Subject: Motor-driven linear module, 600 mm stroke

Hello,

We make handling components and sell them through automation dealers. Their customers, mostly small machine builders, want a motor-driven linear module that they can bolt down and run. Please design one. We expect to sell 300 a year.

It lies level and carries 75 kg over a 600 mm stroke, with the load's centre up to 100 mm above the mounting face. With that load it should reach at least 1.2 m/s, accelerate at 12 m/s² or more, and make one full-stroke move every 2 seconds, two shifts a day. It should return to a point within 0.2 mm when it comes from the same side. If the control loses its position at full speed, the carriage still mustn't strike the end hard. Strokes up to 2 m will follow and should use the same carriage and drive.

Our dealers stock one servo motor: 200 V, 750 W, 3,000 rpm, 2.39 Nm rated and 7.16 Nm peak. It has an 80 mm frame, a 70 mm pilot, four holes on a 90 mm circle and a 19 x 35 mm shaft. The module is bolted along its length to a flat frame, with nuts for 8 mm T-slots on a 40 mm grid. Tooling plates have four M6 holes on 100 x 120 mm.

With its motor the module may be 1,200 mm long, 250 mm wide and 400 mm high, and weigh 40 kg. The halls are dusty, at 10 to 40 °C. Routine oiling must be possible from one long side with the load in place.

Works cost should stay under 2,000 euros with the motor, without the cabinet. We have our own machining and assembly, and regular suppliers for castings, sheet metal, extrusions, mouldings, gears, grinding, heat treatment, coating and drive components.

Regards,
Product management

The designer's answer:

**Ninety-five kilograms at 12 m/s²**

The load is 75 kg. I allow 13 kg for the carriage with its drive and 7 kg for the rotor's inertia as felt at the load: 95 kg in all. Accelerating it takes 95 × 12 = 1,140 N. A ramp to 1.2 m/s lasts 0.1 s, so two ramps every 2 s give 1,140 × √(0.2/2) = 360 N as a running average, before friction.

**A drive that doesn't care about stroke**

A ball screw of 25 mm lead would turn at 2,880 rpm for 1.2 m/s, which suits the motor. But its critical speed falls with the square of its length. A 2 m stroke lengthens the beam from 1.0 to 2.4 m and leaves under a fifth of it. A toothed belt is cheapest at 600 mm, but its stretch lies between the motor's encoder and the load, and grows 2.4 times. A rack is equally stiff at every place and length, so I choose it. The price is a drive that rides on the carriage, with moving leads.

Laid flat, gearbox, adapter and motor are 78 + 28 + 93 = 199 mm long. Starting near the middle, they would pass the 125 mm allowed to either side. Standing upright, they bring the module to 349 mm.

**Matching the stocked motor to the rack**

The rack is module 2 with a 6.667 mm pitch along its length. A 20-tooth pinion moves 133.33 mm a turn, at a pitch radius of 21.22 mm. With 92% efficiency:

- Ratio 3 gives 7.16 × 3 × 0.92 / 0.02122 = 931 N peak: too little.
- Ratio 7 gives 952 mm/s: too slow.
- Ratio 5 gives 1,333 mm/s, 518 N rated and 1,552 N peak.

I buy a 90-frame planetary gearbox of ratio 5. At peak the teeth also push it away from the rack with about 600 N, and along its axis with 550 N. The mesh hangs 47 mm below the lower output bearing's load centre, and the two load centres are 28 mm apart. The lower bearing therefore sees √(1,552² + 600²) × 75/28 = 4.5 kN, or 4.6 kN with the tilting effect of the axial force, against a static rating of 32 kN.

**Rods and rollers instead of rails**

Two profile rails would be stiffer. At a 60 mm hole pitch they need over 30 tapped holes in the beam, and more for each longer stroke. The cost aim decides for two hardened 10 mm rods in the beam's ribs. The ribs' lips are rolled over them, so the rods need no screws.

Six sealed track rollers run outside the rods, 135 mm apart in two rows. Braking at peak gives 16.3 m/s², which tips the load forward. With the tooling centred, the end rollers share 75 × 16.3 × 0.143 / 0.27 = 650 N between two. Adding a sixth of the 860 N weight and nearly half of the pinion's axial thrust, the worst roller takes about 730 N along its pin. The rollers touch the rods at 30°, so this load also wedges them outward with 730 / tan 30° = 1,260 N. The pinion's 600 N sideways push falls mostly on one end roller of the near row, which then takes up to 1.9 kN sideways, plus the preload. The far row sits on fixed pins. The near row sits on eccentric pins that move 0.5 mm each way and take out the play.

**A straight beam and a rack that may grow**

A solid block of 160 x 107 x 1,010 mm weighs 47 kg, more than the whole module may. The beam is therefore a hollow 6063-T6 extrusion, and one die serves all strokes. Its T-slots lie on the 40 mm grid. Base and sides are milled first, and the seats of rods and rack from them, so that bow and twist of the extrusion stay out of the guide.

The rack lies against a shoulder, which takes the separating force, under eight M6 screws. One dowel fixes it lengthwise. Between 20 and 40 °C the aluminium outgrows the steel by 906 × 11e-6 × 20 = 0.2 mm at the last screw. The screw holes have 0.3 mm to spare each way, leaving 0.1 mm for errors of hole position; a second tight dowel would fight this growth.

**Setting the tooth play**

The gearbox stands on a plate whose tongue fits a slot in the carriage with 0.06 mm play along the travel. Across it, the plate slides. Two push screws bring the pinion to the rack, and four M6 screws clamp the plate. The drive goes in 5 mm clear of its final place, because the teeth overlap by 4 mm.

**Reaching the end with a wrong count**

At full speed the moving mass carries 0.5 × 95 × 1.333² = 84 J, too much for a small buffer. On each side a slow-down sensor trips 65 mm before the limit sensor. From there the drive brakes to 250 mm/s in 53 mm, plus 7 mm for a 5 ms response. The limit sensor trips 5 mm before the buffer, and the drive stops about 3 mm later. If that fails, the buffer meets 3 J, and a steel stop follows 4 mm later. An 80 mm flag keeps the slow-down sensor covered up to the steel stop. All outputs open on a broken wire.

**Dust and oil**

Felts behind the end covers wipe and oil the rods, and a felt pinion oils the rack. Three nipples on the far side feed them through drilled ways.

**Making 300 a year**

Carriage, end plates, gearbox plate and motor adapter are milled from 6061-T6 and anodised. A cast carriage would still need machining on nearly every functional face. Pins, spacers and stop sleeves are turned; the pinion is hobbed and induction hardened. Covers and flag are laser cut. Gearbox, rack, rollers, buffers, sensors and nipples are bought.

**Leads and sensor cables**

The motor's two leads end in plugs, where the machine builder's flexing cables take over. The four sensor cables run along the beam to a junction box with one M12 connector. The drive, braking resistor and safety relay stand in the cabinet.

**Assembly and service**

Rods go in first and the lips are rolled; then the rack is fitted. The carriage, complete with rollers, felts and flag, runs on from the end with its eccentric pins opened. These are turned in and locked from above. The finished drive is lowered, pushed into mesh and clamped. End plates and sensors follow.

**Check against the brief**

- Load of 75 kg, centre 100 mm up: met by the drive, 1,552 N against 1,140 N before friction; the rollers' load must still be set against their rating, and roller and rod life at two shifts is to be tested.
- Stroke: met, 600 mm, with 614 mm between buffers.
- Speed: met, 1.33 m/s, except in the last 63 mm before each end of the stroke, where the slow-down sensor has the drive brake to 250 mm/s.
- Acceleration: met, 16.3 m/s² before friction.
- Duty: met by the motor, 360 N, or just under 400 N with peak braking at the ends, against 518 N rated, before friction. Gearbox, pinion and rack life at two shifts has yet to be calculated.
- Return within 0.2 mm: to be tested. There is no linear scale, and tooth play is set to about 0.1 mm.
- Lost position: met by calculation, to be tested: slowing to 250 mm/s takes 60 of the 65 mm between the two sensors, and stopping from there about 3 of the last 5 mm to the buffer, if the drive answers in 5 ms. It depends on the sensors and the drive; neither buffer nor steel stop is meant for full speed. If the drive itself fails, only its dynamic brake is left, whose stopping distance is still to be worked out.
- Strokes to 2 m: the layout allows them; the longer beams and joined racks are still to be designed.
- Motor, T-slots and tooling holes: met, with a 70 mm pilot, 90 mm bolt circle and 19 mm bore, slots 40 mm apart and M6 holes at 100 x 120 mm.
- Size: met, 1,050 x 223 x 349 mm without the machine's mating plugs. At the right-hand end of the stroke the power plug reaches 16 mm past the end plate.
- Mass: met by estimate, 35 kg.
- Dust and temperature: to be tested; the rack's growth is provided for.
- Oiling from one side: met for access, by three nipples on the far side; whether the felts carry enough oil to the near rod is to be tested.
- Cost: not costed, which must be done before release. Rods without screws, bought drive parts and one end plate for both ends serve it.

I accept some weak spots. The rolled-in rods can't easily be changed in the field. The rack leaves room for only one buffer at each end, 33 mm off centre. The drive stands 210 mm above the load face and leaves 250 mm of its length free. Without a brake the carriage can be pushed when power is off, which a level axis allows.

design.py (build123d, millimetres) builds the pieces and their assembly, and ends with product, the parts list, where each made piece names the folder of its shop programs. Its other words: bodies: what moves as one, the first standing still; joins: how the copies of a body hold; joints: a tree, each at 0 in the pose drawn; stops: copies that meet at the end of a range; couples: gears, screws, belts and cables; cables: drawn only; order: each copy with the way it comes from, and how far; show: about six seconds of the product at work; part_of: the larger machine; carries: the load of its use; yearly: how many are made in a year; spec: the ratings, loads, sizes and flows of such a product; drives: what moves each axis; tools: tool points with their payload; unit: two parts of one bought reducer or screw. Part 1 of 3:

FILE: design.py
"""Rack-driven linear module, size 160: track-roller guide, 600 stroke, 750 W servo through a 5:1 planetary gearbox."""
from math import acos, atan, cos, degrees, pi, radians, sin, tan

from build123d import *


# ---------------------------------------------------------------- standard sizes
PITCH = {3: 0.5, 4: 0.7, 5: 0.8, 6: 1.0, 8: 1.25, 10: 1.5}
CLEARANCE = {3: 3.4, 4: 4.5, 5: 5.5, 6: 6.6, 8: 9.0, 10: 11.0}
TAP_DRILL = {3: 2.5, 4: 3.3, 5: 4.2, 6: 5.0, 8: 6.8, 10: 8.5}
CAP_HEAD = {3: (5.5, 2.5), 4: (7, 3), 5: (8.5, 4), 6: (10, 5), 8: (13, 6), 10: (16, 8)}  # ISO 4762: head diameter, key
SUNK_HEAD = 2.24  # ISO 10642: head diameter over thread diameter
BORE_M6_D, BORE_M6_DEPTH = 11, 6.5  # counterbore for an M6 cap screw
BEARINGS = {6002: (15, 32, 9), 6005: (25, 47, 12), 6204: (20, 47, 14)}  # bore, outside, width
BALL_D, BALL_PLAY = {6002: 4.76, 6005: 6.35, 6204: 7.94}, 0.01
TAPER_BEARING, CUP_W = (25, 47, 15), 11.5  # 32005: bore, outside, width; and its cup's width
BORE_CIRCLIP, SHAFT_CIRCLIP = (40.7, 49.5, 1.75), (23.9, 29.9, 1.2)  # DIN 472 47 and DIN 471 25 in their grooves: inside, outside, thickness
NIPPLE_M6, NIPPLE_M10, NIPPLE_HEAD, NIPPLE_L, NIPPLE_PITCH = (6, 7), (10, 11), 3, 6.5, 1  # DIN 3405 A: thread, across flats
LEAD_IN = 0.5
SLIP = 0.03  # off the shaft of a locating fit
WASHER_M5, WASHER_M6, WASHER_M10 = (5.3, 10, 1), (6.4, 12, 1.6), (10.5, 20, 2)  # ISO 7089: bore, outside, thickness
LARGE_WASHER_M5 = (5.3, 15, 1.2)  # ISO 7093

# ---------------------------------------------------------------- beam
BEAM_L, BEAM_W, BEAM_H, BEAM_R, FOOT_R = 1010, 160, 80, 2.5, 5
BEAM_STOCK = 1  # extruded on base, sides and seats; base and sides are milled first, and the seats of rods and rack from them
FLOOR_Z = 91
RIB_FOOT, RIB_IN, RIB_OUT, RIB_TOP, RIB_R = 48, 52, 62.5, 107, 2
ROD_D, ROD_L, ROD_Y, ROD_Z = 10, BEAM_L - 1, 61, 96
SLOT_W, SLOT_LIP, SLOT_INSIDE, SLOT_SHOULDER, SLOT_DEPTH = 8.2, 4, 16.4, 7, 12  # T-slot 8 of the 40 series
SIDE_SLOT_Z = (20, 60)
BASE_SLOT_Y = (20, 60)  # mounting slots underneath
GROOVE_Z, GROOVE_W, GROOVE_DEPTH = (40, 76), 2, 1.5
ENTRY_L, ENTRY_W = 27, 18  # where slot nuts drop in
NEAR_ENTRIES = [(-BEAM_L / 2, z) for z in SIDE_SLOT_Z]
FAR_ENTRIES = [(end * BEAM_L / 2, z) for end in (-1, 1) for z in SIDE_SLOT_Z]
BASE_ENTRIES = [(-BEAM_L / 2, way * y) for way in (-1, 1) for y in BASE_SLOT_Y]
PORT_Y, PORT_THREAD, PORT_DEPTH = 60, 10, 25
PORTS = [(side * PORT_Y, z) for z in SIDE_SLOT_Z for side in (-1, 1)]
WALL, WEB = 4, 4  # chambers and walls
SEAT_Z, SEAT_W, LAND_T = 90, 28, 12  # milled rack seat and the land under it
SHOULDER_Z = 93  # locates the rack's back

# ---------------------------------------------------------------- rack and pinion
MODULE, PRESSURE_ANGLE, TOOTH_PITCH = 2, 20, 20 / 3  # three teeth in 20 along the rack
HELIX = degrees(acos(pi * MODULE / TOOTH_PITCH))
RACK_L, RACK_W, RACK_H, RACK_START, RACK_BACK_Y, RACK_CHAMFER = 1000, 24, 24, -503, -33, 1.5
PITCH_LINE_Y = RACK_BACK_Y + RACK_W - MODULE
RACK_HOLE_Y, RACK_HOLE_PITCH, RACK_HOLES, RACK_FIRST_HOLE = RACK_BACK_Y + 10, 125, 8, -425
RACK_HOLE_X = [RACK_FIRST_HOLE + k * RACK_HOLE_PITCH for k in range(RACK_HOLES)]
RACK_BORE_DEPTH = 7
DOWEL_D, DOWEL_OUT = 6, 31
DOWEL_X = [RACK_HOLE_X[0] - DOWEL_OUT, RACK_HOLE_X[-1] + DOWEL_OUT]
# One dowel, tight in the rack's first hole, stands in a slot across the seat: the shoulder alone aligns the rack, and no hole pitch has to match.
DOWEL_L, DOWEL_DEPTH, DOWEL_PRESS, DOWEL_THREAD, DOWEL_THREAD_DEPTH = 28, 7, 0.01, 4, 6  # ISO 8735, tapped for a puller
DOWEL_SLOT_L, DOWEL_SLOT_W = 8, DOWEL_D + 0.02
PINION_TEETH, PINION_FACE, BACKLASH = 20, 24, 0.1
LEAD = PINION_TEETH * TOOTH_PITCH
PINION_R = LEAD / (2 * pi)
PINION_Z, PINION_HUB_D, PINION_FILLET = 93, 34, 1
PINION_RECESS_D, PINION_RECESS_DEPTH = 27, 5.5
RETAINER_D, RETAINER_T = 26, 5
SHAFT_D, KEY_W, KEY_L, KEY_SEAT, KEYWAY_TO = 20, 6, 28, 3.5, 12.8  # DIN 6885 key 6 x 6 on a 20 shaft

# ---------------------------------------------------------------- end plates and stops
END_T, END_H, END_TOP_W, END_CHAMFER, END_STEP_R = 20, 119, 138, 3, 4.5
END_BORE_D, END_BORE_DEPTH = 18, 12
BUFFER_D, BUFFER_L, BUFFER_BASE, BUFFER_Y, BUFFER_Z = 25, 24, 10, 33, 106
STOP_D, STOP_L, STOP_Z = 10, 14, 112
STOP_HOLES = [(-BUFFER_Y, BUFFER_Z), (0, STOP_Z), (BUFFER_Y, BUFFER_Z)]
STOP_THREAD_DEPTH = 13

# ---------------------------------------------------------------- carriage; depths are from its top face
CARRIAGE_X, CARRIAGE_TOP = 30, 139
CARRIAGE_L, CARRIAGE_W, CARRIAGE_H, CARRIAGE_CHAMFER = 340, 220, 56, 4
LOAD_HOLES = [(x, y) for x in (-150, -50, 50) for y in (-60, 60)]
LOAD_THREAD, LOAD_DEPTH = 6, 15
KEEL_DEPTH, ROOF_DEPTH, RACK_ROOF_DEPTH = 44, 30, 22
TUNNEL_IN, TUNNEL_OUT = RIB_FOOT - 1, ROD_Y + ROD_D / 2 + 2
RACK_TUNNEL_Y = (RACK_BACK_Y - 3, RACK_BACK_Y + RACK_W + 3)
END_WALL, SKIRT, POCKET_R = 12, 6, 10  # pockets underneath
KEEL_POCKET_X, KEEL_POCKET_Y = (END_WALL - CARRIAGE_L / 2, -4), TUNNEL_IN - SKIRT
ROLLER_X, ROLLER_Y = (-135, 0, 135), 85
ROLLER_BORE, ROLLER_D, ROLLER_W, ROLLER_INNER_D, ROLLER_SEAL_D, ROLLER_ROOM_D = 12, 42, 19, 21, 32, 45  # LFR 5301-10, 24 from its rod
ARCH_R, CONTACT_ANGLE, PRELOAD = 6, 30, 0.03  # the pointed groove bears on two lines, pressed on by the eccentric pins
ROD_DEPTH = CARRIAGE_TOP - ROD_Z
WELL_D, WELL_DEPTH = 36, 16
SPACER_BORE, SPACER_FOOT_D, SPACER_D, SPACER_T = 12.2, 19, 24, ROD_DEPTH - ROLLER_W / 2 - ROOF_DEPTH
PIN_AF, PIN_HEAD, PIN_THREAD, PIN_RELIEF_D, PIN_RELIEF_W = 18, 4, 10, 7.8, 2.5
FIXED_PIN_SHANK, FIXED_PIN_L, PIN_SEAT_DEPTH, PIN_THREAD_DEPTH = 26, 43, 4.5, 23
ADJUSTING_PIN_SEAT, ADJUSTING_PIN_SHANK, ADJUSTING_PIN_L, PIN_SOCKET_AF, PIN_SOCKET_DEPTH = 22, 34, 51.5, 5, 5
JOURNAL_D, ECCENTRIC, SEAT_LEAD_IN = PIN_THREAD, 0.5, 0.3  # the adjusting pin turns on a journal that is off its roller's axis
COVER_T, COVER_CHAMFER, COVER_GAP, COVER_R = 4, 3, 1.5, 2
COVER_SCREW_Y, COVER_SCREW_DEPTH, COVER_THREAD_DEPTH = 91, 44.5, 7.5
WIPER_T, WIPER_H, WIPER_OUT, WIPER_R, WIPER_INSIDE_R, WIPER_PRESS = 4, 20, 83, 5, 2, 0.3
WICK_W, WICK_DEPTH = 8, 10  # the felt's bridge holds the oil and carries it to both rods
WICK_FEED_X, WICK_FEED_Y, WICK_FEED_DEPTH, WICK_FEED_D = 160, WIPER_OUT - WICK_W / 2, 22, 3  # from a nipple in the far side
NIPPLE_THREAD_DEPTH, OIL_WAY_PAST = 9, 2
FLAG_X, FLAG_Y = ROLLER_X[2] / 2, 95  # hangs from the roof of the far bay, between two rollers
FLAG_L, FLAG_H, FLAG_FOOT, FLAG_T, FLAG_BEND_R, FLAG_CORNER_R = 80, 39, 20, 2, 3, 3
FLAG_SCREW_PITCH, FLAG_SCREW_IN, FLAG_SHIFT, FLAG_THREAD_DEPTH = 40, 12, 1.5, 10  # its slots centre it in the sensors
FLAG_SCREWS = [(way * FLAG_SCREW_PITCH / 2, -FLAG_SCREW_IN) for way in (-1, 1)]

# ---------------------------------------------------------------- gearbox plate
DRIVE_X, DRIVE_Y = 125, PITCH_LINE_Y + PINION_R
RACK_ORIGIN = Vector(CARRIAGE_X + DRIVE_X, PITCH_LINE_Y, SEAT_Z + RACK_H / 2)  # the middle of a tooth gap, on the pitch line
MESH_H = RACK_ORIGIN.Z - PINION_Z  # here the pinion's teeth are in phase with its keyway
MOUNT_L, MOUNT_W, MOUNT_T, MOUNT_CORNER = 90, 132, 11, 5
MOUNT_SCREWS = [(x, y) for x in (-35, 35) for y in (-55, 55)]
MOUNT_SHIFT = 2  # adjustment of the mesh, each way
MOUNT_RECESS_W, MOUNT_RECESS_DEPTH = 12.5, 7.6  # for a head on its washer
TONGUE_L, TONGUE_W, TONGUE_H, TONGUE_R, TONGUE_PLAY = 70, 66, 15, 9, 0.06
MESH_CLEAR = 6  # the drive is lowered this far from the rack
GUIDE_W, GUIDE_Y = TONGUE_W + MOUNT_SHIFT + MESH_CLEAR, DRIVE_Y + (MESH_CLEAR - MOUNT_SHIFT) / 2
GUIDE_DEPTH, PINION_ROOM_D = TONGUE_H + 1, 58
PUSH_X, PUSH_DEPTH, PUSH_THREAD, PUSH_THREAD_L, PUSH_L = (-24, 24), 10, 8, 20, 25

# ---------------------------------------------------------------- felt pinion that oils the rack
FELT_TEETH, FELT_FACE, FELT_BACKLASH, FELT_PLAY, FELT_FLOAT = 18, 18, 0.2, 0.1, 0.5
FELT_X, FELT_Y = DRIVE_X - 15 * TOOTH_PITCH, PITCH_LINE_Y + FELT_TEETH * TOOTH_PITCH / (2 * pi)
FELT_ROOM_D, FELT_ROOF_DEPTH, FELT_FEED_DEPTH = 48, 25.5, 10
FELT_Z = CARRIAGE_TOP - FELT_ROOF_DEPTH - FELT_FLOAT - FELT_FACE
AXLE_D, AXLE_HEAD_D, AXLE_HEAD, AXLE_THREAD, AXLE_THREAD_L, AXLE_THREAD_DEPTH = 12, 18, 2, 6, 9, 10.5
AXLE_BORE, AXLE_OUTLET_D = 2, 1.6
OIL_WAYS = [*[(NIPPLE_M6, end * WICK_FEED_X, WICK_FEED_Y, WICK_FEED_DEPTH) for end in (-1, 1)], (NIPPLE_M10, FELT_X, FELT_Y, FELT_FEED_DEPTH)]  # nipple, x, y that it reaches, depth

# ---------------------------------------------------------------- gearbox; heights are from its mounting face
GEARBOX_Z = CARRIAGE_TOP + MOUNT_T
GEARBOX_SQUARE, GEARBOX_FLANGE_T, GEARBOX_D, GEARBOX_PCD = 90, 8, 89, 100
GEARBOX_PILOT_D, GEARBOX_PILOT_H = 60, 12
RING_Z, INPUT_Z, GEARBOX_H, GEARBOX_NECK = 39, 57, 78, 6
SEAM, UPPER_SEAM, TIE_PCD, TIE_SEAT, TIE_L = 0.6, 1, 81, 72, 40
SPIGOT_D, SPIGOT_H = 86, 1.5  # centres the ring in both housings
GEAR_MODULE, SUN_TEETH, PLANET_TEETH, PLANETS, GEAR_PLAY = 1, 18, 27, 3, 0.05
RING_TEETH = SUN_TEETH + 2 * PLANET_TEETH
RATIO = 1 + RING_TEETH / SUN_TEETH
ORBIT_R = GEAR_MODULE * (SUN_TEETH + PLANET_TEETH) / 2
GEAR_Z, GEAR_FACE, PLANET_PIN_D, CARRIER_D, CARRIER_T = 40.5, 14, 10, 64, 7
CARRIER_Z = GEAR_Z - 0.5 - CARRIER_T
NEEDLE_D, NEEDLES, THRUST_FACE_D, END_PLAY, PLANET_PIN_PRESS = 1.5, 14, 16, 0.1, 0.02
# Two taper roller bearings, back to back, carry the pinion; a nut on the shaft sets them, so that they hold the helix's thrust both ways.
# Their load centres are 28 apart and 47 from the mesh: peak thrust puts 4.6 kN on the lower one, whose static rating is 32 kN.
OUTPUT_BEARING_Z, INPUT_BEARING_Z, BEARING_LIP = (-3, 17), 62, 3
CONE_R, CUP_R, CONE_RIB_R, CONE_RIB_H = (17, 15), (22, 19), 18.5, 2.5  # raceways, from the rollers' large ends
SHAFT_NUT_D, SHAFT_NUT_H, SEAL_T = 35, 9, 7  # nut M25 x 1.5; the seal, 35 x 47 x 7, runs on it
SHOULDER_DROP, SHAFT_L = GEARBOX_PILOT_H + 2, 36  # the shaft reaches into the mesh
PINION_L = GEARBOX_Z - SHOULDER_DROP - PINION_Z
KEY_Z = -SHOULDER_DROP - SHAFT_L / 2
HUB_D, HUB_Z, HUB_H, HUB_SLIT = 44, 81, 15, 1.5
CLAMP_OFFSET, CLAMP_Z, CLAMP_SEAT = 15, 88.5, 6

# ---------------------------------------------------------------- motor adapter
ADAPTER_SQUARE, ADAPTER_H, ADAPTER_CORNER, ADAPTER_CHAMFER = 86, 28, 4, 2
ADAPTER_BORE, ADAPTER_PCD, ADAPTER_BORE_D, ADAPTER_FLOOR = 48, 60, 9, 10
ACCESS_THREAD, ACCESS_DEPTH, MOTOR_THREAD_DEPTH = 10, 12, 14

# ---------------------------------------------------------------- servo motor; heights are from its flange
MOTOR_Z = GEARBOX_Z + GEARBOX_H + ADAPTER_H
MOTOR_SQUARE, MOTOR_FLAT, MOTOR_FLUTE_R, MOTOR_FLANGE_T, MOTOR_PCD = 80, 46, 6.5, 6, 90
MOTOR_PILOT_D, PILOT_H, MOTOR_SHAFT_D, MOTOR_SHAFT_L = 70, 3, 19, 35  # 80 frame
MOTOR_BODY_H, CAP_H, CROWN_D, CROWN_H, CAP_WALL = 75, 14, 58, 4, 2
CAP_SCREW_R, CAP_SCREW_ANGLE, CAP_POCKET_W, CAP_POCKET_DEPTH = 41.5, 31, 7, 10
STATOR_D, STATOR_BORE, STATOR_Z, STATOR_H, STATOR_TEETH, STATOR_TOOTH_W, WINDING_H = 71, 42, 21, 34, 12, 6, 4
FLANGE_SPIGOT_H, FLANGE_BORE_D, FLANGE_BORE_DEPTH = 2, 6, 3.4  # the housing is centred on the flange, and drawn onto it by four sunk screws
AIR_GAP, SHIELD_Z, FRONT_BEARING_Z, REAR_BEARING_Z = 0.5, 62, 1, 63
DISC_D, DISC_Z, BOARD_D, BOARD_Z, BOARD_T = 36, 76.5, 54, 80, 1.6  # encoder
ENCODER_SOCKET_X = 17
LEAD_Y = -14
POWER_LEAD = dict(z=44, inlet=57, d=5.5, reach=90, plug=(26, 9, 11), rows=2)
ENCODER_LEAD = dict(z=82, inlet=82, d=4.5, reach=74, plug=(24, 13, 15), rows=3)
BOOT_T, BOOT_W, LEAD_STUB, PLUG_GRIP, CONTACT_PITCH = 5, 12, 4, 6, 4

# ---------------------------------------------------------------- sensors on the far side
STROKE = 600
BUFFER_AT = BEAM_L / 2 - BUFFER_L - COVER_T - CARRIAGE_L / 2  # the carriage's centre when a buffer is touched
# Peak thrust brakes the loaded carriage (95 kg with the rotor) from 1333 to 250 mm/s in 53, and from there to rest in 2; the drive answers in 5 ms.
LIMIT_AT, SLOW_ZONE = STROKE / 2 + 2, 65  # the carriage's centre when a limit trips; a slow-down sensor trips so much earlier, and stays covered up to the stop
SENSOR_X = [FLAG_X + end * (LIMIT_AT - early + FLAG_L / 2) for end, early in ((-1, 0), (-1, SLOW_ZONE), (1, SLOW_ZONE), (1, 0))]
SENSORS = len(SENSOR_X)
SENSOR_Y, SENSOR_Z = FLAG_Y, SIDE_SLOT_Z[1]
SENSOR_T, SENSOR_W, SENSOR_TOP, SENSOR_TAIL, SENSOR_SLOT = 7, 13, 17, 10, (5, 9)
SENSOR_EARS, SENSOR_EAR_T, SENSOR_PITCH = 25.4, 3, 19
SENSOR_HOLES = [SENSOR_Y - BEAM_W / 2 + way * SENSOR_PITCH / 2 for way in (-1, 1)]
BRACKET_LEG, BRACKET_T, BRACKET_W, BRACKET_HOLES = 30, 3, 16, (11, 24)
NUT_L, NUT_NOSE, NUT_H = 12, 2.5, 6
BOX_X, BOX_L, BOX_H, BOX_T, BOX_EAR_T, BOX_SCREW_PITCH, BOX_INLET_PITCH = -350, 76, 28, 18, 6, 62, 12
BOX_INLETS = [((SENSORS - 1) / 2 - k) * BOX_INLET_PITCH for k in range(SENSORS)]
EARTH_X = -420  # all of these sit in the upper slot, and leave the lower one free
SENSOR_CABLE_D, CABLE_RUN = 3.2, (SENSOR_X[1] + 110, SENSOR_X[2] - 100)  # here the right-hand sensors' cables lie in the slot
STRIP_W, STRIP_WALL, STRIP_BARB, STRIP_DEPTH = 10, 0.8, 0.4, 5.6

UP = (Align.CENTER, Align.CENTER, Align.MIN)
DOWN = (Align.CENTER, Align.CENTER, Align.MAX)


# ================================================================ shared features
def bolt_circle(pcd, start=45, count=4):
    return [(pcd / 2 * cos(radians(start + k * 360 / count)), pcd / 2 * sin(radians(start + k * 360 / count))) for k in range(count)]


def cut_corners(length, width, corner):
    """A rectangle with its corners cut off, counter-clockwise."""
    x, y = length / 2, width / 2
    return [(x - corner, -y), (x, corner - y), (x, y - corner), (x - corner, y), (corner - x, y), (-x, y - corner), (-x, corner - y), (corner - x, -y)]


def outline(points):
    """A face through corners (u, v), or (u, v, radius) where they are rounded."""
    corners, edges, ends = [Vector(p[:2]) for p in points], [], []
    for k, (point, corner) in enumerate(zip(points, corners)):
        back, on = (corners[k - 1] - corner).normalized(), (corners[(k + 1) % len(corners)] - corner).normalized()
        reach = point[2] / tan(radians(back.get_angle(on)) / 2) if point[2:] else 0
        ends.append((corner + back * reach, corner + on * reach))
        if reach:
            edges.append(Edge.make_tangent_arc(ends[-1][0], -back, ends[-1][1]))
    edges += [Edge.make_line(a[1], b[0]) for a, b in zip(ends, ends[1:] + ends[:1]) if (a[1] - b[0]).length > 1e-6]
    face = Face(Wire(edges))
    return face if face.normal_at().Z > 0 else -face


def half_section(points):
    """Half the section of a round piece, as (radius, z), ready to revolve about z."""
    return Plane.XZ * outline(points)


def drill_depth(thread, depth):
    """Full-diameter depth of the core hole under a blind thread."""
    return depth + 1.5 * PITCH[thread] + 0.2


def blind_hole(d, depth, drill, drilled):
    """The room of a hole that goes down from z = 0, drilled deeper than it is reamed or tapped."""
    with BuildPart(mode=Mode.PRIVATE) as hole:
        revolve(half_section([(0, 0), (d / 2, 0), (d / 2, -depth), (drill / 2, -depth), (drill / 2, -drilled), (0, -drilled - drill / 2 / tan(radians(59)))]), Axis.Z)
    return hole.part


def drilled_hole(d, depth):
    with BuildPart(mode=Mode.PRIVATE) as hole:
        revolve(half_section([(0, 0), (d / 2, 0), (d / 2, -depth), (0, -depth - d / 2 / tan(radians(59)))]), Axis.Z)
    return hole.part


def tapped_hole(thread, depth):
    return blind_hole(thread, depth, TAP_DRILL[thread], drill_depth(thread, depth))


def seat(d, depth):
    """The room of a bore with a lead-in, that goes down from z = 0."""
    with BuildPart(mode=Mode.PRIVATE) as room:
        revolve(half_section([(0, 0), (d / 2 + LEAD_IN, 0), (d / 2, -LEAD_IN), (d / 2, -depth), (0, -depth)]), Axis.Z)
    return room.part


def gear_face(module, teeth, thinning, helix=0.0, addendum=1.0, dedendum=1.25):
    """Transverse section of an involute gear, a tooth on +x."""
    pitch_r = module * teeth / 2 / cos(radians(helix))
    alpha = atan(tan(radians(PRESSURE_ANGLE)) / cos(radians(helix)))
    base, tip, root = pitch_r * cos(alpha), pitch_r + addendum * module, pitch_r - dedendum * module
    start = max(base, root)
    radii = [start + (tip - start) * (k / 5) ** 1.5 for k in range(6)]

    def half(r):
        roll = acos(min(base / r, 1))
        return pi / (2 * teeth) - thinning / (2 * pitch_r) + tan(alpha) - alpha - tan(roll) + roll

    def at(r, angle):
        return (r * cos(angle), r * sin(angle))

    with BuildLine(mode=Mode.PRIVATE) as tooth:
        for side in (-1, 1):
            Spline(*[at(r, side * half(r)) for r in radii])
            if root < start:
                Line(at(root, side * half(start)), at(start, side * half(start)))
        ThreePointArc(at(tip, -half(tip)), at(tip, 0), at(tip, half(tip)))
        ThreePointArc(at(root, half(start)), at(root, pi / teeth), at(root, 2 * pi / teeth - half(start)))
    face = Face(Wire([edge.rotate(Axis.Z, 360 * k / teeth) for k in range(teeth) for edge in tooth.edges()]))
    return face if face.normal_at().Z > 0 else -face


def helical_teeth(teeth, backlash, width, mesh_h):
    """A left-handed wheel for the rack, standing on z = 0, with a tooth on +x at the height mesh_h."""
    twist = -360 * tan(radians(HELIX)) / (teeth * TOOTH_PITCH)  # degrees a mm
    face = gear_face(MODULE, teeth, backlash, HELIX).rotate(Axis.Z, -twist * mesh_h)
    return Solid.extrude_linear_with_rotation(face, (0, 0, 0), (0, 0, width), twist * width)


# ================================================================ fixed link
def t_slot():
    """A T-slot's corners as (across, depth), from one lip round to the other."""
    back = SLOT_INSIDE / 2 - (SLOT_DEPTH - SLOT_SHOULDER)
    half = [(SLOT_W / 2, -BEAM_STOCK, 0.5), (SLOT_W / 2, SLOT_LIP, 0.5), (SLOT_INSIDE / 2, SLOT_LIP, 0.5), (SLOT_INSIDE / 2, SLOT_SHOULDER, 1), (back, SLOT_DEPTH, 1)]
    return [(-a, d, r) for a, d, r in half] + half[::-1]


def beam_half():
    """The far half of the extruded outline as (y, z), from the base round to the floor between the ribs."""
    side = BEAM_W / 2
    groove = [(-GROOVE_W / 2, -BEAM_STOCK, 0.4), (-GROOVE_W / 2, GROOVE_DEPTH, 0.4), (GROOVE_W / 2, GROOVE_DEPTH, 0.4), (GROOVE_W / 2, -BEAM_STOCK, 0.4)]
    points = [(y + a, d, r) for y in BASE_SLOT_Y for a, d, r in t_slot()] + [(side + BEAM_STOCK, -BEAM_STOCK, FOOT_R)]
    for slot_z, groove_z in zip(SIDE_SLOT_Z, GROOVE_Z):
        points += [(side - d, slot_z + a, r) for a, d, r in t_slot()] + [(side - d, groove_z + a, r) for a, d, r in groove]
    return points + [(side + BEAM_STOCK, BEAM_H, BEAM_R), (RIB_OUT, BEAM_H, 1), (RIB_OUT, RIB_TOP, RIB_R), (RIB_IN, RIB_TOP, 1)]


def chamber(ceiling):
    """The far chamber as (y, z): it follows slots and screw ports at one wall's distance."""
    boss, boss_top, slope = SLOT_INSIDE / 2 + WALL - 0.5, SLOT_DEPTH + WALL - 0.5, SLOT_DEPTH - SLOT_SHOULDER + 2
    port, inner, ledge = PORT_THREAD / 2 + WALL, BEAM_W / 2 - WALL - 1, BEAM_H - WALL - 1
    (y1, y2), (z1, z2) = BASE_SLOT_Y, SIDE_SLOT_Z
    points = [(WEB / 2, boss_top + 5), (WEB / 2 + 5, boss_top), (y1 + boss - slope, boss_top), (y1 + boss, boss_top - slope), (y1 + boss, WALL),
              (y2 - boss, WALL), (y2 - boss, boss_top - slope), (PORT_Y - port, boss_top - 4), (PORT_Y - port, z1 + 4), (PORT_Y - 4, z1 + port),
              (inner - 8, z1 + port), (inner - 5, z1 + boss), (inner, z1 + boss), (inner, z2 - boss), (inner - 5, z2 - boss), (inner - 8, z2 - port),
              (PORT_Y - 4, z2 - port), (PORT_Y - port, z2 - 4), (PORT_Y - port, z2 + 4), (PORT_Y - 4, z2 + port), (inner - 8, z2 + port),
              (inner - 4, ledge), (RIB_IN, ledge), (RIB_IN - (ceiling - ledge), ceiling), (WEB / 2, ceiling)]
    return [(*p, 1.5) for p in points]


def beam_section():
    """The extruded section in (y, z)."""
    mirrored = lambda points: [(-p[0], *p[1:]) for p in points[::-1]]
    shoulder = RACK_BACK_Y + BEAM_STOCK
    floor = [(RIB_FOOT, FLOOR_Z, 1), (shoulder, FLOOR_Z), (shoulder, SHOULDER_Z), (-RIB_FOOT, SHOULDER_Z, 1)]
    core = BASE_SLOT_Y[0] - SLOT_INSIDE / 2 - WALL + 0.5
    with BuildSketch(mode=Mode.PRIVATE) as section:
        add(outline(beam_half() + floor + mirrored(beam_half())))
        add(outline(chamber(FLOOR_Z - WALL - 1)), mode=Mode.SUBTRACT)
        add(outline(mirrored(chamber(SEAT_Z - LAND_T))), mode=Mode.SUBTRACT)
        add(outline([(-core, WALL, 1.5), (core, WALL, 1.5), (core, WALL + 4, 1.5), (0, WALL + 4 + core, 1.5), (-core, WALL + 4, 1.5)]), mode=Mode.SUBTRACT)
        with Locations(*PORTS):
            Circle(TAP_DRILL[PORT_THREAD] / 2, mode=Mode.SUBTRACT)
        add(rod_grooves(ROD_D - 2 * BEAM_STOCK), mode=Mode.SUBTRACT)
    return section.sketch_local.face()


def rod_grooves(width, rolled=False):
    """The rods' seats in (y, z): open outward, or with their lips rolled over the rods."""
    with BuildSketch(mode=Mode.PRIVATE) as grooves:
        for way in (-1, 1):
            with Locations((way * ROD_Y, ROD_Z)):
                Circle(width / 2)
            if not rolled:
                with Locations((way * (ROD_Y + ROD_D / 2), ROD_Z)):
                    Rectangle(ROD_D, width)
    return grooves.sketch_local


def make_beam(rolled=True):
    with BuildPart() as beam:
        extrude(Plane.YZ * beam_section(), BEAM_L / 2, both=True)
        Box(BEAM_L, BEAM_W, RIB_TOP, align=UP, mode=Mode.INTERSECT)  # milled base and sides
        extrude(Plane.YZ * rod_grooves(ROD_D, rolled), BEAM_L / 2, both=True, mode=Mode.SUBTRACT)
        with Locations((0, RACK_BACK_Y + SEAT_W / 2, SEAT_Z)):  # rack seat
            Box(BEAM_L, SEAT_W, RIB_TOP - SEAT_Z, align=UP, mode=Mode.SUBTRACT)
        with Locations(*[(x, RACK_HOLE_Y, SEAT_Z) for x in RACK_HOLE_X]):  # M6 through the land
            Cylinder(3, LAND_T, align=DOWN, mode=Mode.SUBTRACT)
        with BuildSketch(Plane.XY.offset(SEAT_Z)):  # the dowel's slot
            with Locations((DOWEL_X[0], RACK_HOLE_Y)):
                SlotOverall(DOWEL_SLOT_L, DOWEL_SLOT_W, rotation=90)
        extrude(amount=-DOWEL_DEPTH, mode=Mode.SUBTRACT)
        for face, entries in ((Plane.XZ.offset(BEAM_W / 2), NEAR_ENTRIES), (Plane.XZ.offset(-BEAM_W / 2), FAR_ENTRIES), (Plane.XY, BASE_ENTRIES)):
            with BuildSketch(face):  # nut entries
                with Locations(*entries):
                    SlotOverall(2 * ENTRY_L, ENTRY_W)
            extrude(amount=SLOT_SHOULDER, both=True, mode=Mode.SUBTRACT)
        for end in (-1, 1):  # tapped ports
            with Locations(*[Location((end * (BEAM_L - PORT_DEPTH) / 2, y, z), (0, 90, 0)) for y, z in PORTS]):
                Cylinder(PORT_THREAD / 2, PORT_DEPTH, mode=Mode.SUBTRACT)
    return beam.part


def make_guide_rod():
    with BuildPart() as rod:
        with BuildSketch(Plane.YZ):
            Circle(ROD_D / 2)
        extrude(amount=ROD_L / 2, both=True)
        chamfer(rod.edges().filter_by(GeomType.CIRCLE), LEAD_IN)
    return rod.part


def make_rack():
    start, back = RACK_START - RACK_ORIGIN.X, RACK_BACK_Y - RACK_ORIGIN.Y
    flank = tan(radians(PRESSURE_ANGLE)) / cos(radians(HELIX))
    tip, root = TOOTH_PITCH / 4 + MODULE * flank, TOOTH_PITCH / 4 - 1.25 * MODULE * flank
    gaps = range(int(start / TOOTH_PITCH) - 1, int((start + RACK_L) / TOOTH_PITCH) + 2)
    with BuildPart() as rack:
        with Locations((start, back, 0)):
            Box(RACK_L, RACK_W, RACK_H, align=(Align.MIN, Align.MIN, Align.CENTER))
        chamfer(rack.edges().filter_by(Axis.X).group_by(Axis.Y)[0], RACK_CHAMFER)
        with BuildSketch() as teeth:
            with Locations(*[(k * TOOTH_PITCH, 0) for k in gaps]):
                add(outline([(-root, -1.25 * MODULE), (root, -1.25 * MODULE), (tip, MODULE), (-tip, MODULE)]))
        slant = Vector(-sin(radians(HELIX)), 0, cos(radians(HELIX)))
        extrude([face.moved(Location(-slant * RACK_H)) for face in teeth.faces()], 2 * RACK_H, dir=slant, mode=Mode.SUBTRACT)
        with Locations(*[(x - RACK_ORIGIN.X, RACK_HOLE_Y - RACK_ORIGIN.Y, RACK_H / 2) for x in RACK_HOLE_X]):
            CounterBoreHole(CLEARANCE[6] / 2, BORE_M6_D / 2, RACK_BORE_DEPTH)
        with Locations(*[(x - RACK_ORIGIN.X, RACK_HOLE_Y - RACK_ORIGIN.Y, RACK_H / 2) for x in DOWEL_X]):
            Hole((DOWEL_D - DOWEL_PRESS) / 2)
    return rack.part


def end_plate_outline():
    """Counter-clockwise, as (across, up)."""
    side, top, c = BEAM_W / 2, END_TOP_W / 2, END_CHAMFER
    half = [(side, 0), (side, BEAM_H - c), (side - c, BEAM_H), (top, BEAM_H, END_STEP_R), (top, END_H - c), (top - c, END_H)]
    return half + [(-p[0], *p[1:]) for p in half[::-1]]


def make_end_plate():
    """Lies with its inner face on z = 0; y is up in the module."""
    with BuildPart() as plate:
        extrude(outline(end_plate_outline()), END_T)
        chamfer([e for e in plate.faces().sort_by(Axis.Z)[-1].edges() if e.center().Y > 1], END_CHAMFER)
        with Locations(*[(*p, END_T) for p in PORTS]):
            CounterBoreHole(CLEARANCE[PORT_THREAD] / 2, END_BORE_D / 2, END_BORE_DEPTH)
        with Locations(*[Location((*p, 0), (180, 0, 0)) for p in STOP_HOLES]):
            add(tapped_hole(6, STOP_THREAD_DEPTH), mode=Mode.SUBTRACT)
    return plate.part


def make_stop_sleeve():
    with BuildPart() as sleeve:
        Cylinder(STOP_D / 2, STOP_L, align=UP)
        Hole(CLEARANCE[6] / 2)
    return sleeve.part


def make_buffer():  # its screw clamps a bonded steel seat, drawn as one with the polyurethane
    with BuildPart() as buffer:
        Cylinder(BUFFER_D / 2, BUFFER_L, align=UP)
        fillet(buffer.edges().sort_by(Axis.Z)[-1], 3)
        with Locations((0, 0, BUFFER_L)):
            CounterBoreHole(CLEARANCE[6] / 2, BORE_M6_D / 2, BUFFER_L - BUFFER_BASE)
    return buffer.part


# ================================================================ carriage
def make_carriage():
    """Origin in the middle of the load face."""
    under, side = Plane.XY.offset(-CARRIAGE_H), CARRIAGE_W / 2
    guide_side = GUIDE_Y + GUIDE_W / 2
    with BuildPart() as carriage:
        extrude(under * outline(cut_corners(CARRIAGE_L, CARRIAGE_W, CARRIAGE_CHAMFER)), CARRIAGE_H)
        chamfer(carriage.faces().sort_by(Axis.Z)[-1].edges(), CARRIAGE_CHAMFER)
        with BuildSketch(under):  # channel over the beam's floor
            Rectangle(CARRIAGE_L, 2 * TUNNEL_OUT)
        extrude(amount=CARRIAGE_H - KEEL_DEPTH, mode=Mode.SUBTRACT)
        with BuildSketch(under):  # tunnels for the ribs, bays for the rollers
            for way in (-1, 1):
                with Locations((0, way * (TUNNEL_IN + TUNNEL_OUT) / 2)):
                    Rectangle(CARRIAGE_L, TUNNEL_OUT - TUNNEL_IN)
                with Locations((0, way * (TUNNEL_IN + side - SKIRT) / 2)):
                    RectangleRounded(CARRIAGE_L - 2 * END_WALL, side - SKIRT - TUNNEL_IN, POCKET_R)
                with Locations(*[(x, way * ROLLER_Y) for x in ROLLER_X]):
                    Circle(ROLLER_ROOM_D / 2)
        extrude(amount=CARRIAGE_H - ROOF_DEPTH, mode=Mode.SUBTRACT)
        with BuildSketch(under):  # tunnel for the rack, and a pocket in the keel
            with Locations((0, sum(RACK_TUNNEL_Y) / 2)):
                Rectangle(CARRIAGE_L, RACK_TUNNEL_Y[1] - RACK_TUNNEL_Y[0])
            with Locations((sum(KEEL_POCKET_X) / 2, (RACK_TUNNEL_Y[0] + KEEL_POCKET_Y) / 2)):
                RectangleRounded(KEEL_POCKET_X[1] - KEEL_POCKET_X[0], KEEL_POCKET_Y - RACK_TUNNEL_Y[0], POCKET_R)
        extrude(amount=CARRIAGE_H - RACK_ROOF_DEPTH, mode=Mode.SUBTRACT)
        with Locations((FELT_X, FELT_Y, -FELT_ROOF_DEPTH)):  # room for the felt pinion
            Cylinder(FELT_ROOM_D / 2, CARRIAGE_H - FELT_ROOF_DEPTH, align=DOWN, mode=Mode.SUBTRACT)
        with Locations(Location((FELT_X, FELT_Y, -FELT_ROOF_DEPTH), (180, 0, 0))):  # its axle's thread, drilled on into the oil way
            add(blind_hole(AXLE_THREAD, AXLE_THREAD_DEPTH, TAP_DRILL[AXLE_THREAD], FELT_ROOF_DEPTH - FELT_FEED_DEPTH), mode=Mode.SUBTRACT)
        with BuildSketch():  # guides the gearbox plate's tongue
            with Locations((DRIVE_X, GUIDE_Y)):
                RectangleRounded(TONGUE_L, GUIDE_W, TONGUE_R)
        extrude(amount=-GUIDE_DEPTH, mode=Mode.SUBTRACT)
        chamfer(carriage.faces().sort_by(Axis.Z)[-1].inner_wires()[0].edges(), LEAD_IN)
        with Locations((DRIVE_X, GUIDE_Y)):
            Hole(PINION_ROOM_D / 2)
        with Locations(*[(x, -ROLLER_Y) for x in ROLLER_X]):  # wells for the adjusting pins' nuts
            add(seat(WELL_D, WELL_DEPTH), mode=Mode.SUBTRACT)
        with Locations(*[Location((x, -ROLLER_Y, -ROOF_DEPTH), (180, 0, 0)) for x in ROLLER_X]):  # seats of their journals
            add(seat(JOURNAL_D, ROOF_DEPTH - WELL_DEPTH), mode=Mode.SUBTRACT)
        with Locations(*[Location((x, ROLLER_Y, -ROOF_DEPTH), (180, 0, 0)) for x in ROLLER_X]):  # seats of the fixed pins
            add(seat(ROLLER_BORE, PIN_SEAT_DEPTH), mode=Mode.SUBTRACT)
            add(tapped_hole(PIN_THREAD, PIN_THREAD_DEPTH), mode=Mode.SUBTRACT)
        with Locations(*LOAD_HOLES):
            add(tapped_hole(LOAD_THREAD, LOAD_DEPTH), mode=Mode.SUBTRACT)
        with Locations(*[(DRIVE_X + x, DRIVE_Y + y) for x, y in MOUNT_SCREWS]):
            add(tapped_hole(6, LOAD_DEPTH), mode=Mode.SUBTRACT)
        for end in (-1, 1):
            extrude(Plane.YZ.offset(end * CARRIAGE_L / 2) * wiper_pocket(), WIPER_T, both=True, mode=Mode.SUBTRACT)
            with Locations(Location((end * CARRIAGE_L / 2, WICK_FEED_Y, -WICK_FEED_DEPTH), (0, end * 90, 0))):  # from the oil way into the felt
                add(drilled_hole(WICK_FEED_D, CARRIAGE_L / 2 - WICK_FEED_X), mode=Mode.SUBTRACT)
            with Locations(*[Location((end * CARRIAGE_L / 2, way * COVER_SCREW_Y, -COVER_SCREW_DEPTH), (0, end * 90, 0)) for way in (-1, 1)]):
                add(tapped_hole(4, COVER_THREAD_DEPTH), mode=Mode.SUBTRACT)
        with Locations(*[Location((DRIVE_X + x, side, -PUSH_DEPTH), (-90, 0, 0)) for x in PUSH_X]):  # push screws
            Cylinder(CLEARANCE[PUSH_THREAD] / 2, side - guide_side - PUSH_THREAD_L, align=DOWN, mode=Mode.SUBTRACT)
            Cylinder(PUSH_THREAD / 2, side - guide_side + 1, align=DOWN, mode=Mode.SUBTRACT)
        for (size, _), x, y, depth in OIL_WAYS:
            with Locations(Location((x, side, -depth), (-90, 0, 0))):
                add(blind_hole(size, NIPPLE_THREAD_DEPTH, size - NIPPLE_PITCH, side - y + OIL_WAY_PAST), mode=Mode.SUBTRACT)
        with Locations(*[Location((FLAG_X + x, FLAG_Y + y, -ROOF_DEPTH), (180, 0, 0)) for x, y in FLAG_SCREWS]):
            add(tapped_hole(4, FLAG_THREAD_DEPTH), mode=Mode.SUBTRACT)
    return carriage.part


def cover_outline():
    """Counter-clockwise, as (y, z) of the carriage, without the notches for the rods."""
    side, top, rib_top = CARRIAGE_W / 2 - CARRIAGE_CHAMFER, -CARRIAGE_CHAMFER, RIB_TOP + COVER_GAP - CARRIAGE_TOP
    rib = [(TUNNEL_IN, -KEEL_DEPTH), (RIB_IN - 1, rib_top, COVER_R), (RIB_OUT + COVER_GAP, rib_top, COVER_R), (RIB_OUT + COVER_GAP, -CARRIAGE_H), (side, -CARRIAGE_H), (side, top)]
    near, far = RACK_TUNNEL_Y
    rack = [(near, -KEEL_DEPTH), (near, -RACK_ROOF_DEPTH, COVER_R), (far, -RACK_ROOF_DEPTH, COVER_R), (far, -KEEL_DEPTH)]
    return [(-p[0], *p[1:]) for p in rib[::-1]] + rack + rib


def cover_face():
    with BuildSketch(mode=Mode.PRIVATE) as sketch:
        add(outline(cover_outline()))
        with Locations((-ROD_Y, -ROD_DEPTH), (ROD_Y, -ROD_DEPTH)):
            Circle(ROD_D / 2 + COVER_GAP, mode=Mode.SUBTRACT)
    return sketch.sketch_local.face()


def make_right_cover():
    """Its inner face lies on x = 0; y and z are the carriage's."""
    with BuildPart() as cover:
        extrude(Plane.YZ * cover_face(), COVER_T)
        chamfer(cover.edges().filter_by(Axis.Y).group_by(Axis.Z)[-1].sort_by(Axis.X)[-1], COVER_CHAMFER)
        with Locations(*[Location((COVER_T, way * COVER_SCREW_Y, -COVER_SCREW_DEPTH), (0, 90, 0)) for way in (-1, 1)]):
            CounterSinkHole(CLEARANCE[4] / 2, SUNK_HEAD * 4 / 2, counter_sink_angle=90)
    return cover.part


def make_left_cover():
    right = make_right_cover()
    with BuildPart() as cover:
        add(right)
        mirror(about=Plane.YZ, mode=Mode.REPLACE)
    return cover.part


def wiper_outline(pad_front):
    """As (y, z) of the carriage: a pad at each rod, with the front corners given, and the bridge over the ribs and the rack."""
    top, inner = WIPER_H / 2 - ROD_DEPTH, WIPER_OUT - WICK_W
    half = [(inner, -WICK_DEPTH - WICK_W, WIPER_INSIDE_R), (inner, top, WIPER_INSIDE_R), (pad_front[0], top, *pad_front[1:]), (pad_front[0], top - WIPER_H, *pad_front[1:]),
            (WIPER_OUT, top - WIPER_H, WIPER_R), (WIPER_OUT, -WICK_DEPTH, WIPER_R)]
    return outline(half + [(-p[0], *p[1:]) for p in half[::-1]])


def wiper_pocket():
    return wiper_outline((ROD_Y - WIPER_R, WIPER_R))


def wiper_face():
    """The notches are smaller than the rods, so that the felt presses on them."""
    with BuildSketch(mode=Mode.PRIVATE) as sketch:
        add(wiper_outline((RIB_OUT + COVER_GAP,)))
        with Locations((-ROD_Y, -ROD_DEPTH), (ROD_Y, -ROD_DEPTH)):
            Circle(ROD_D / 2 - WIPER_PRESS, mode=Mode.SUBTRACT)
    return sketch.sketch_local.face()


def make_wiper():
    with BuildPart() as wiper:
        extrude(wiper_face(), WIPER_T)
    return wiper.part


def make_roller_ring():
    rod, offset = ROLLER_Y - ROD_Y + PRELOAD, ARCH_R - ROD_D / 2
    with BuildPart() as ring:
        Cylinder(ROLLER_D / 2, ROLLER_W)
        chamfer(ring.edges().filter_by(GeomType.CIRCLE), LEAD_IN)
        Hole((ROLLER_INNER_D + BALL_PLAY) / 2)
        with Locations((0, 0, -ROLLER_W / 2), (0, 0, ROLLER_W / 2)):  # the seals lie below the faces
            Cylinder(ROLLER_SEAL_D / 2, 1, mode=Mode.SUBTRACT)
        with BuildSketch(Plane.XZ):
            for way, mode in ((-1, Mode.ADD), (1, Mode.INTERSECT)):
                with Locations((rod + offset * cos(radians(CONTACT_ANGLE)), way * offset * sin(radians(CONTACT_ANGLE)))):
                    Circle(ARCH_R, mode=mode)
        revolve(axis=Axis.Z, mode=Mode.SUBTRACT)
    return ring.part


def make_roller_hub():
    with BuildPart() as hub:
        Cylinder(ROLLER_INNER_D / 2, ROLLER_W)
        Hole(ROLLER_BORE / 2)
    return hub.part


def pin_head():
    """Lies under z = 0."""
    with BuildPart(mode=Mode.PRIVATE) as head:
        with BuildSketch():
            RegularPolygon(PIN_AF / 2, 6, major_radius=False)
        extrude(amount=-PIN_HEAD)
    return head.part


def threaded_end(shank, length):
    """Relief and thread of a roller pin, as (radius, z)."""
    thread, relief = PIN_THREAD / 2, PIN_RELIEF_D / 2
    return [(relief, shank), (relief, shank + PIN_RELIEF_W), (thread, shank + PIN_RELIEF_W), (thread, length - 1), (thread - 1, length), (0, length)]


def make_fixed_pin():
    r, shank = (ROLLER_BORE - SLIP) / 2, FIXED_PIN_SHANK
    with BuildPart() as pin:
        add(pin_head())
        revolve(half_section([(0, 0), (r, 0), (r, shank - LEAD_IN), (r - LEAD_IN, shank), *threaded_end(shank, FIXED_PIN_L)]), Axis.Z)
    return pin.part


def make_adjusting_pin():
    """An eccentric stud, about its roller's axis. One key sets it and holds it, through the box spanner that tightens its nut."""
    r, journal, step, aside = (ROLLER_BORE - SLIP) / 2, (JOURNAL_D - SLIP) / 2, ADJUSTING_PIN_SEAT, Pos(-ECCENTRIC, 0)
    with BuildPart() as pin:
        add(pin_head())
        revolve(half_section([(0, 0), (r, 0), (r, step - SEAT_LEAD_IN), (r - SEAT_LEAD_IN, step), (0, step)]), Axis.Z)
        revolve(aside * half_section([(0, step), (journal, step), (journal, ADJUSTING_PIN_SHANK), *threaded_end(ADJUSTING_PIN_SHANK, ADJUSTING_PIN_L)]), Axis.Z.located(aside))
        with BuildSketch(Plane.XY.offset(ADJUSTING_PIN_L)):
            with Locations(aside):
                RegularPolygon(PIN_SOCKET_AF / 2, 6, major_radius=False)
        extrude(amount=-PIN_SOCKET_DEPTH, mode=Mode.SUBTRACT)
        with Locations(aside * Pos(0, 0, ADJUSTING_PIN_L)):  # chip room
            add(drilled_hole(PIN_SOCKET_AF, PIN_SOCKET_DEPTH + 1.5), mode=Mode.SUBTRACT)
    return pin.part


def make_roller_spacer():
    with BuildPart() as spacer:
        revolve(half_section([(SPACER_BORE / 2, 0), (SPACER_FOOT_D / 2, 0), (SPACER_D / 2, SPACER_T - 1), (SPACER_D / 2, SPACER_T), (SPACER_BORE / 2, SPACER_T)]), Axis.Z)
    return spacer.part


def make_felt_pinion():
    """Stands on z = 0, with a tooth toward the rack."""
    with BuildPart() as felt:
        add(helical_teeth(FELT_TEETH, FELT_BACKLASH, FELT_FACE, RACK_ORIGIN.Z - FELT_Z).rotate(Axis.Z, -90))
        Hole((AXLE_D + FELT_PLAY) / 2)
    return felt.part


def make_felt_axle():
    """Its head lies under z = 0. The oil comes down its bore and leaves by the cross hole."""
    r, head, thread, shoulder = AXLE_D / 2, AXLE_HEAD_D / 2, AXLE_THREAD / 2, FELT_FACE + FELT_FLOAT
    tip = shoulder + AXLE_THREAD_L
    with BuildPart() as axle:
        revolve(half_section([(0, -AXLE_HEAD), (head, -AXLE_HEAD), (head, 0), (r, 0), (r, shoulder), (thread, shoulder), (thread, tip - LEAD_IN), (thread - LEAD_IN, tip), (0, tip)]), Axis.Z)
        add(hex_socket(4, 4 - AXLE_HEAD, 4), mode=Mode.SUBTRACT)
        with Locations((0, 0, tip)):
            Hole(AXLE_BORE / 2, tip - FELT_FACE / 2 + AXLE_BORE)
        with Locations((0, 0, FELT_FACE / 2)):
            Cylinder(AXLE_OUTLET_D / 2, AXLE_HEAD_D, rotation=(0, 90, 0), mode=Mode.SUBTRACT)
    return axle.part


# ================================================================ drive
def make_gearbox_plate():
    """Origin on the drive's axis, in the face that lies on the carriage."""
    with BuildPart() as plate:
        extrude(outline(cut_corners(MOUNT_L, MOUNT_W, MOUNT_CORNER)), MOUNT_T)
        with BuildSketch():  # tongue that takes the thrust
            RectangleRounded(TONGUE_L - TONGUE_PLAY, TONGUE_W, TONGUE_R)
        extrude(amount=-TONGUE_H)
        chamfer(plate.faces().sort_by(Axis.Z)[0].edges(), LEAD_IN)
        with Locations((0, 0, MOUNT_T)):  # the gearbox's pilot
            add(seat(GEARBOX_PILOT_D, MOUNT_T + TONGUE_H), mode=Mode.SUBTRACT)
        for width, depth in ((CLEARANCE[6], MOUNT_T), (MOUNT_RECESS_W, MOUNT_RECESS_DEPTH)):
            with BuildSketch(Plane.XY.offset(MOUNT_T)):
                with Locations(*MOUNT_SCREWS):
                    SlotCenterToCenter(2 * MOUNT_SHIFT, width, rotation=90)
            extrude(amount=-depth, mode=Mode.SUBTRACT)
        with Locations(*[Location((*p, 0), (180, 0, 0)) for p in bolt_circle(GEARBOX_PCD)]):
            CounterBoreHole(CLEARANCE[6] / 2, BORE_M6_D / 2, BORE_M6_DEPTH, MOUNT_T)
    return plate.part


def make_pinion():
    """Left-handed; stands on z = 0."""
    hub = PINION_HUB_D / 2
    with BuildPart() as pinion:
        add(helical_teeth(PINION_TEETH, BACKLASH, PINION_FACE, MESH_H))
        revolve(half_section([(0, PINION_FACE - 1), (hub + PINION_FILLET, PINION_FACE - 1), (hub + PINION_FILLET, PINION_FACE), (hub, PINION_FACE, PINION_FILLET),
                              (hub, PINION_L - 1), (hub - 1, PINION_L), (0, PINION_L)]), Axis.Z)
        with Locations((0, 0, PINION_L)):
            add(seat(SHAFT_D, PINION_L), mode=Mode.SUBTRACT)
        Cylinder(PINION_RECESS_D / 2, PINION_RECESS_DEPTH, align=UP, mode=Mode.SUBTRACT)
        Box(KEYWAY_TO, KEY_W, PINION_L, align=(Align.MIN, Align.CENTER, Align.MIN), mode=Mode.SUBTRACT)
    return pinion.part

def make_pinion_washer():
    with BuildPart() as washer:
        Cylinder(RETAINER_D / 2, RETAINER_T, align=DOWN)
        CounterSinkHole(CLEARANCE[6] / 2, SUNK_HEAD * 6 / 2, counter_sink_angle=90)
    return washer.part


def make_motor_adapter():
    """Stands on z = 0; the top face takes an 80-frame motor."""
    with BuildPart() as adapter:
        extrude(outline(cut_corners(ADAPTER_SQUARE, ADAPTER_SQUARE, ADAPTER_CORNER)), ADAPTER_H)
        chamfer(adapter.faces().sort_by(Axis.Z)[-1].edges(), ADAPTER_CHAMFER)
        with Locations(Location((0, 0, 0), (180, 0, 0))):
            add(seat(ADAPTER_BORE, ADAPTER_H), mode=Mode.SUBTRACT)
        with Locations((0, 0, ADAPTER_H)):
            add(seat(MOTOR_PILOT_D, PILOT_H + 0.5), mode=Mode.SUBTRACT)
            with Locations(*bolt_circle(ADAPTER_PCD, 0)):
                CounterBoreHole(CLEARANCE[5] / 2, ADAPTER_BORE_D / 2, ADAPTER_H - ADAPTER_FLOOR)
            with Locations(*bolt_circle(MOTOR_PCD)):
                add(tapped_hole(5, MOTOR_THREAD_DEPTH), mode=Mode.SUBTRACT)
        with Locations(Location((-ADAPTER_SQUARE / 2, -CLAMP_OFFSET, CLAMP_Z - GEARBOX_H), (0, -90, 0))):  # the key's way to the clamp screw
            Cylinder(ACCESS_THREAD / 2, ACCESS_DEPTH, align=DOWN, mode=Mode.SUBTRACT)
            Cylinder(TAP_DRILL[ACCESS_THREAD] / 2, ADAPTER_SQUARE / 2, align=DOWN, mode=Mode.SUBTRACT)
    return adapter.part


# ---------------------------------------------------------------- the bought gearbox, all about its mounting face
def make_output_housing():
    """The bearings' cups go in from either end, against the rib between them."""
    _, outside, width = TAPER_BEARING
    low, high = OUTPUT_BEARING_Z
    r, room, nose, floor = outside / 2, CARRIER_D / 2 + 3, -GEARBOX_PILOT_H, RING_Z - SPIGOT_H
    with BuildPart() as housing:
        extrude(outline(cut_corners(GEARBOX_SQUARE, GEARBOX_SQUARE, MOUNT_CORNER)), GEARBOX_FLANGE_T)
        pilot = (GEARBOX_PILOT_D - SLIP) / 2
        revolve(half_section([(0, nose), (pilot - LEAD_IN, nose), (pilot, nose + LEAD_IN), (pilot, 0), (GEARBOX_D / 2, 0),
                              (GEARBOX_D / 2, RING_Z - SEAM), (GEARBOX_D / 2 - SEAM, RING_Z), (0, RING_Z)]), Axis.Z)
        revolve(half_section([(0, nose), (r, nose), (r, low + width), (r - BEARING_LIP, low + width), (r - BEARING_LIP, high), (r, high), (r, high + width),
                              (room, high + width), (room, floor), (SPIGOT_D / 2, floor), (SPIGOT_D / 2, RING_Z), (0, RING_Z)]), Axis.Z, mode=Mode.SUBTRACT)
        with Locations(*bolt_circle(GEARBOX_PCD)):
            Cylinder(3, GEARBOX_FLANGE_T, align=UP, mode=Mode.SUBTRACT)
        with Locations(*[(*p, RING_Z) for p in bolt_circle(TIE_PCD, 0)]):
            Hole(1.5, 9)
    return housing.part


def make_ring_gear():
    body, spigot, bottom, top = GEARBOX_D / 2, (SPIGOT_D - SLIP) / 2, RING_Z - SPIGOT_H, INPUT_Z + SPIGOT_H
    with BuildPart() as ring:
        revolve(half_section([(0, bottom), (spigot, bottom), (spigot, RING_Z), (body - SEAM, RING_Z), (body, RING_Z + SEAM), (body, INPUT_Z - UPPER_SEAM),
                              (body - UPPER_SEAM, INPUT_Z), (spigot, INPUT_Z), (spigot, top), (0, top)]), Axis.Z)
        extrude(Plane.XY.offset(bottom) * gear_face(GEAR_MODULE, RING_TEETH, -GEAR_PLAY, addendum=1.25, dedendum=0.9), top - bottom, mode=Mode.SUBTRACT)
        with Locations(*[(*p, top) for p in bolt_circle(TIE_PCD, 0)]):
            Hole(CLEARANCE[3] / 2)
    return ring.part


def make_input_housing():
    """Its bearing goes in from the gears' side, and a circlip keeps it against the lip."""
    _, outside, width = BEARINGS[6005]
    _, groove, clip = BORE_CIRCLIP
    r, body, pilot, boss, floor = outside / 2, GEARBOX_D / 2, (ADAPTER_BORE - SLIP) / 2, CARRIER_D / 2, INPUT_Z + SPIGOT_H
    with BuildPart() as housing:
        revolve(half_section([(r, INPUT_Z), (boss, INPUT_Z), (boss, floor), (SPIGOT_D / 2, floor), (SPIGOT_D / 2, INPUT_Z), (body - SEAM, INPUT_Z), (body, INPUT_Z + SEAM),
                              (body, GEARBOX_H - GEARBOX_NECK), (body - GEARBOX_NECK, GEARBOX_H), (pilot, GEARBOX_H), (pilot, GEARBOX_H + 2 - LEAD_IN), (pilot - LEAD_IN, GEARBOX_H + 2),
                              (r - BEARING_LIP, GEARBOX_H + 2), (r - BEARING_LIP, INPUT_BEARING_Z + width), (r, INPUT_BEARING_Z + width)]), Axis.Z)
        with Locations((0, 0, INPUT_BEARING_Z)):
            Cylinder(groove / 2, clip + END_PLAY, align=DOWN, mode=Mode.SUBTRACT)
        with Locations(*[(*p, GEARBOX_H) for p in bolt_circle(ADAPTER_PCD, 0)]):
            add(tapped_hole(5, 12), mode=Mode.SUBTRACT)
        with Locations(*[(*p, GEARBOX_H) for p in bolt_circle(TIE_PCD, 0)]):
            CounterBoreHole(CLEARANCE[3] / 2, 3.2, GEARBOX_H - TIE_SEAT)
    return housing.part


def make_output_shaft():  # with the planet carrier
    journal, r, end = TAPER_BEARING[0] / 2, (SHAFT_D - SLIP / 2) / 2, -SHOULDER_DROP - SHAFT_L
    bearing_top = OUTPUT_BEARING_Z[1] + TAPER_BEARING[2]
    with BuildPart() as shaft:
        revolve(half_section([(0, end), (r - 1, end), (r, end + 1), (r, -SHOULDER_DROP), (journal, -SHOULDER_DROP), (journal, bearing_top), (journal + BEARING_LIP, bearing_top),
                              (journal + BEARING_LIP, CARRIER_Z), (CARRIER_D / 2, CARRIER_Z), (CARRIER_D / 2, CARRIER_Z + CARRIER_T), (0, CARRIER_Z + CARRIER_T)]), Axis.Z)
        with Locations(*[(*p, GEAR_Z - END_PLAY / 2) for p in bolt_circle(2 * ORBIT_R, 0, PLANETS)]):  # a thrust face and a pin's seat for each planet
            Cylinder(THRUST_FACE_D / 2, 1, align=DOWN)
            Cylinder((PLANET_PIN_D - PLANET_PIN_PRESS) / 2, CARRIER_T + 1, align=DOWN, mode=Mode.SUBTRACT)
        with BuildSketch(Plane.YZ.offset(SHAFT_D / 2 - KEY_SEAT)):
            with Locations((0, KEY_Z)):
                SlotOverall(KEY_L, KEY_W, rotation=90)
        extrude(amount=KEY_SEAT, mode=Mode.SUBTRACT)
        with Locations(Location((0, 0, end), (180, 0, 0))):
            add(tapped_hole(6, 16), mode=Mode.SUBTRACT)
    return shaft.part


def make_shaft_nut():
    """Bears on the lower bearing's cone at z = 0; a pin spanner sets it, and a thread locker holds it."""
    with BuildPart() as nut:
        Cylinder(SHAFT_NUT_D / 2, SHAFT_NUT_H, align=DOWN)
        chamfer(nut.edges().sort_by(Axis.Z)[0], LEAD_IN)
        Hole(TAPER_BEARING[0] / 2)
        with Locations(*[(*p, -SHAFT_NUT_H) for p in bolt_circle((SHAFT_NUT_D + TAPER_BEARING[0]) / 2)]):
            Cylinder(1.25, SHAFT_NUT_H / 2, align=UP, mode=Mode.SUBTRACT)
    return nut.part


def make_planet_pin():
    """About its planet's lower face; it is pressed into the carrier, and its head is the upper thrust face."""
    with BuildPart() as pin:
        with Locations((0, 0, GEAR_FACE + END_PLAY / 2)):
            Cylinder(THRUST_FACE_D / 2, 1, align=UP)
            Cylinder(PLANET_PIN_D / 2, GEAR_FACE + END_PLAY / 2 + GEAR_Z - CARRIER_Z, align=DOWN)
        chamfer(pin.edges().sort_by(Axis.Z)[0], LEAD_IN)
    return pin.part


def make_planet():
    with BuildPart() as planet:
        extrude(gear_face(GEAR_MODULE, PLANET_TEETH, GEAR_PLAY), GEAR_FACE)
        Hole(PLANET_PIN_D / 2 + NEEDLE_D + BALL_PLAY)
    return planet.part


def make_needle_cage():
    r = (PLANET_PIN_D + NEEDLE_D) / 2 + BALL_PLAY
    with BuildPart() as cage:
        with BuildSketch(Plane.XY, Plane.XY.offset(GEAR_FACE - 1)):
            Circle(r + NEEDLE_D / 4)
            Circle(r - NEEDLE_D / 4, mode=Mode.SUBTRACT)
        extrude(amount=1)
        with Locations((0, 0, GEAR_FACE / 2)):
            with PolarLocations(r, NEEDLES):
                Cylinder(NEEDLE_D / 2, GEAR_FACE - 2)
    return cage.part
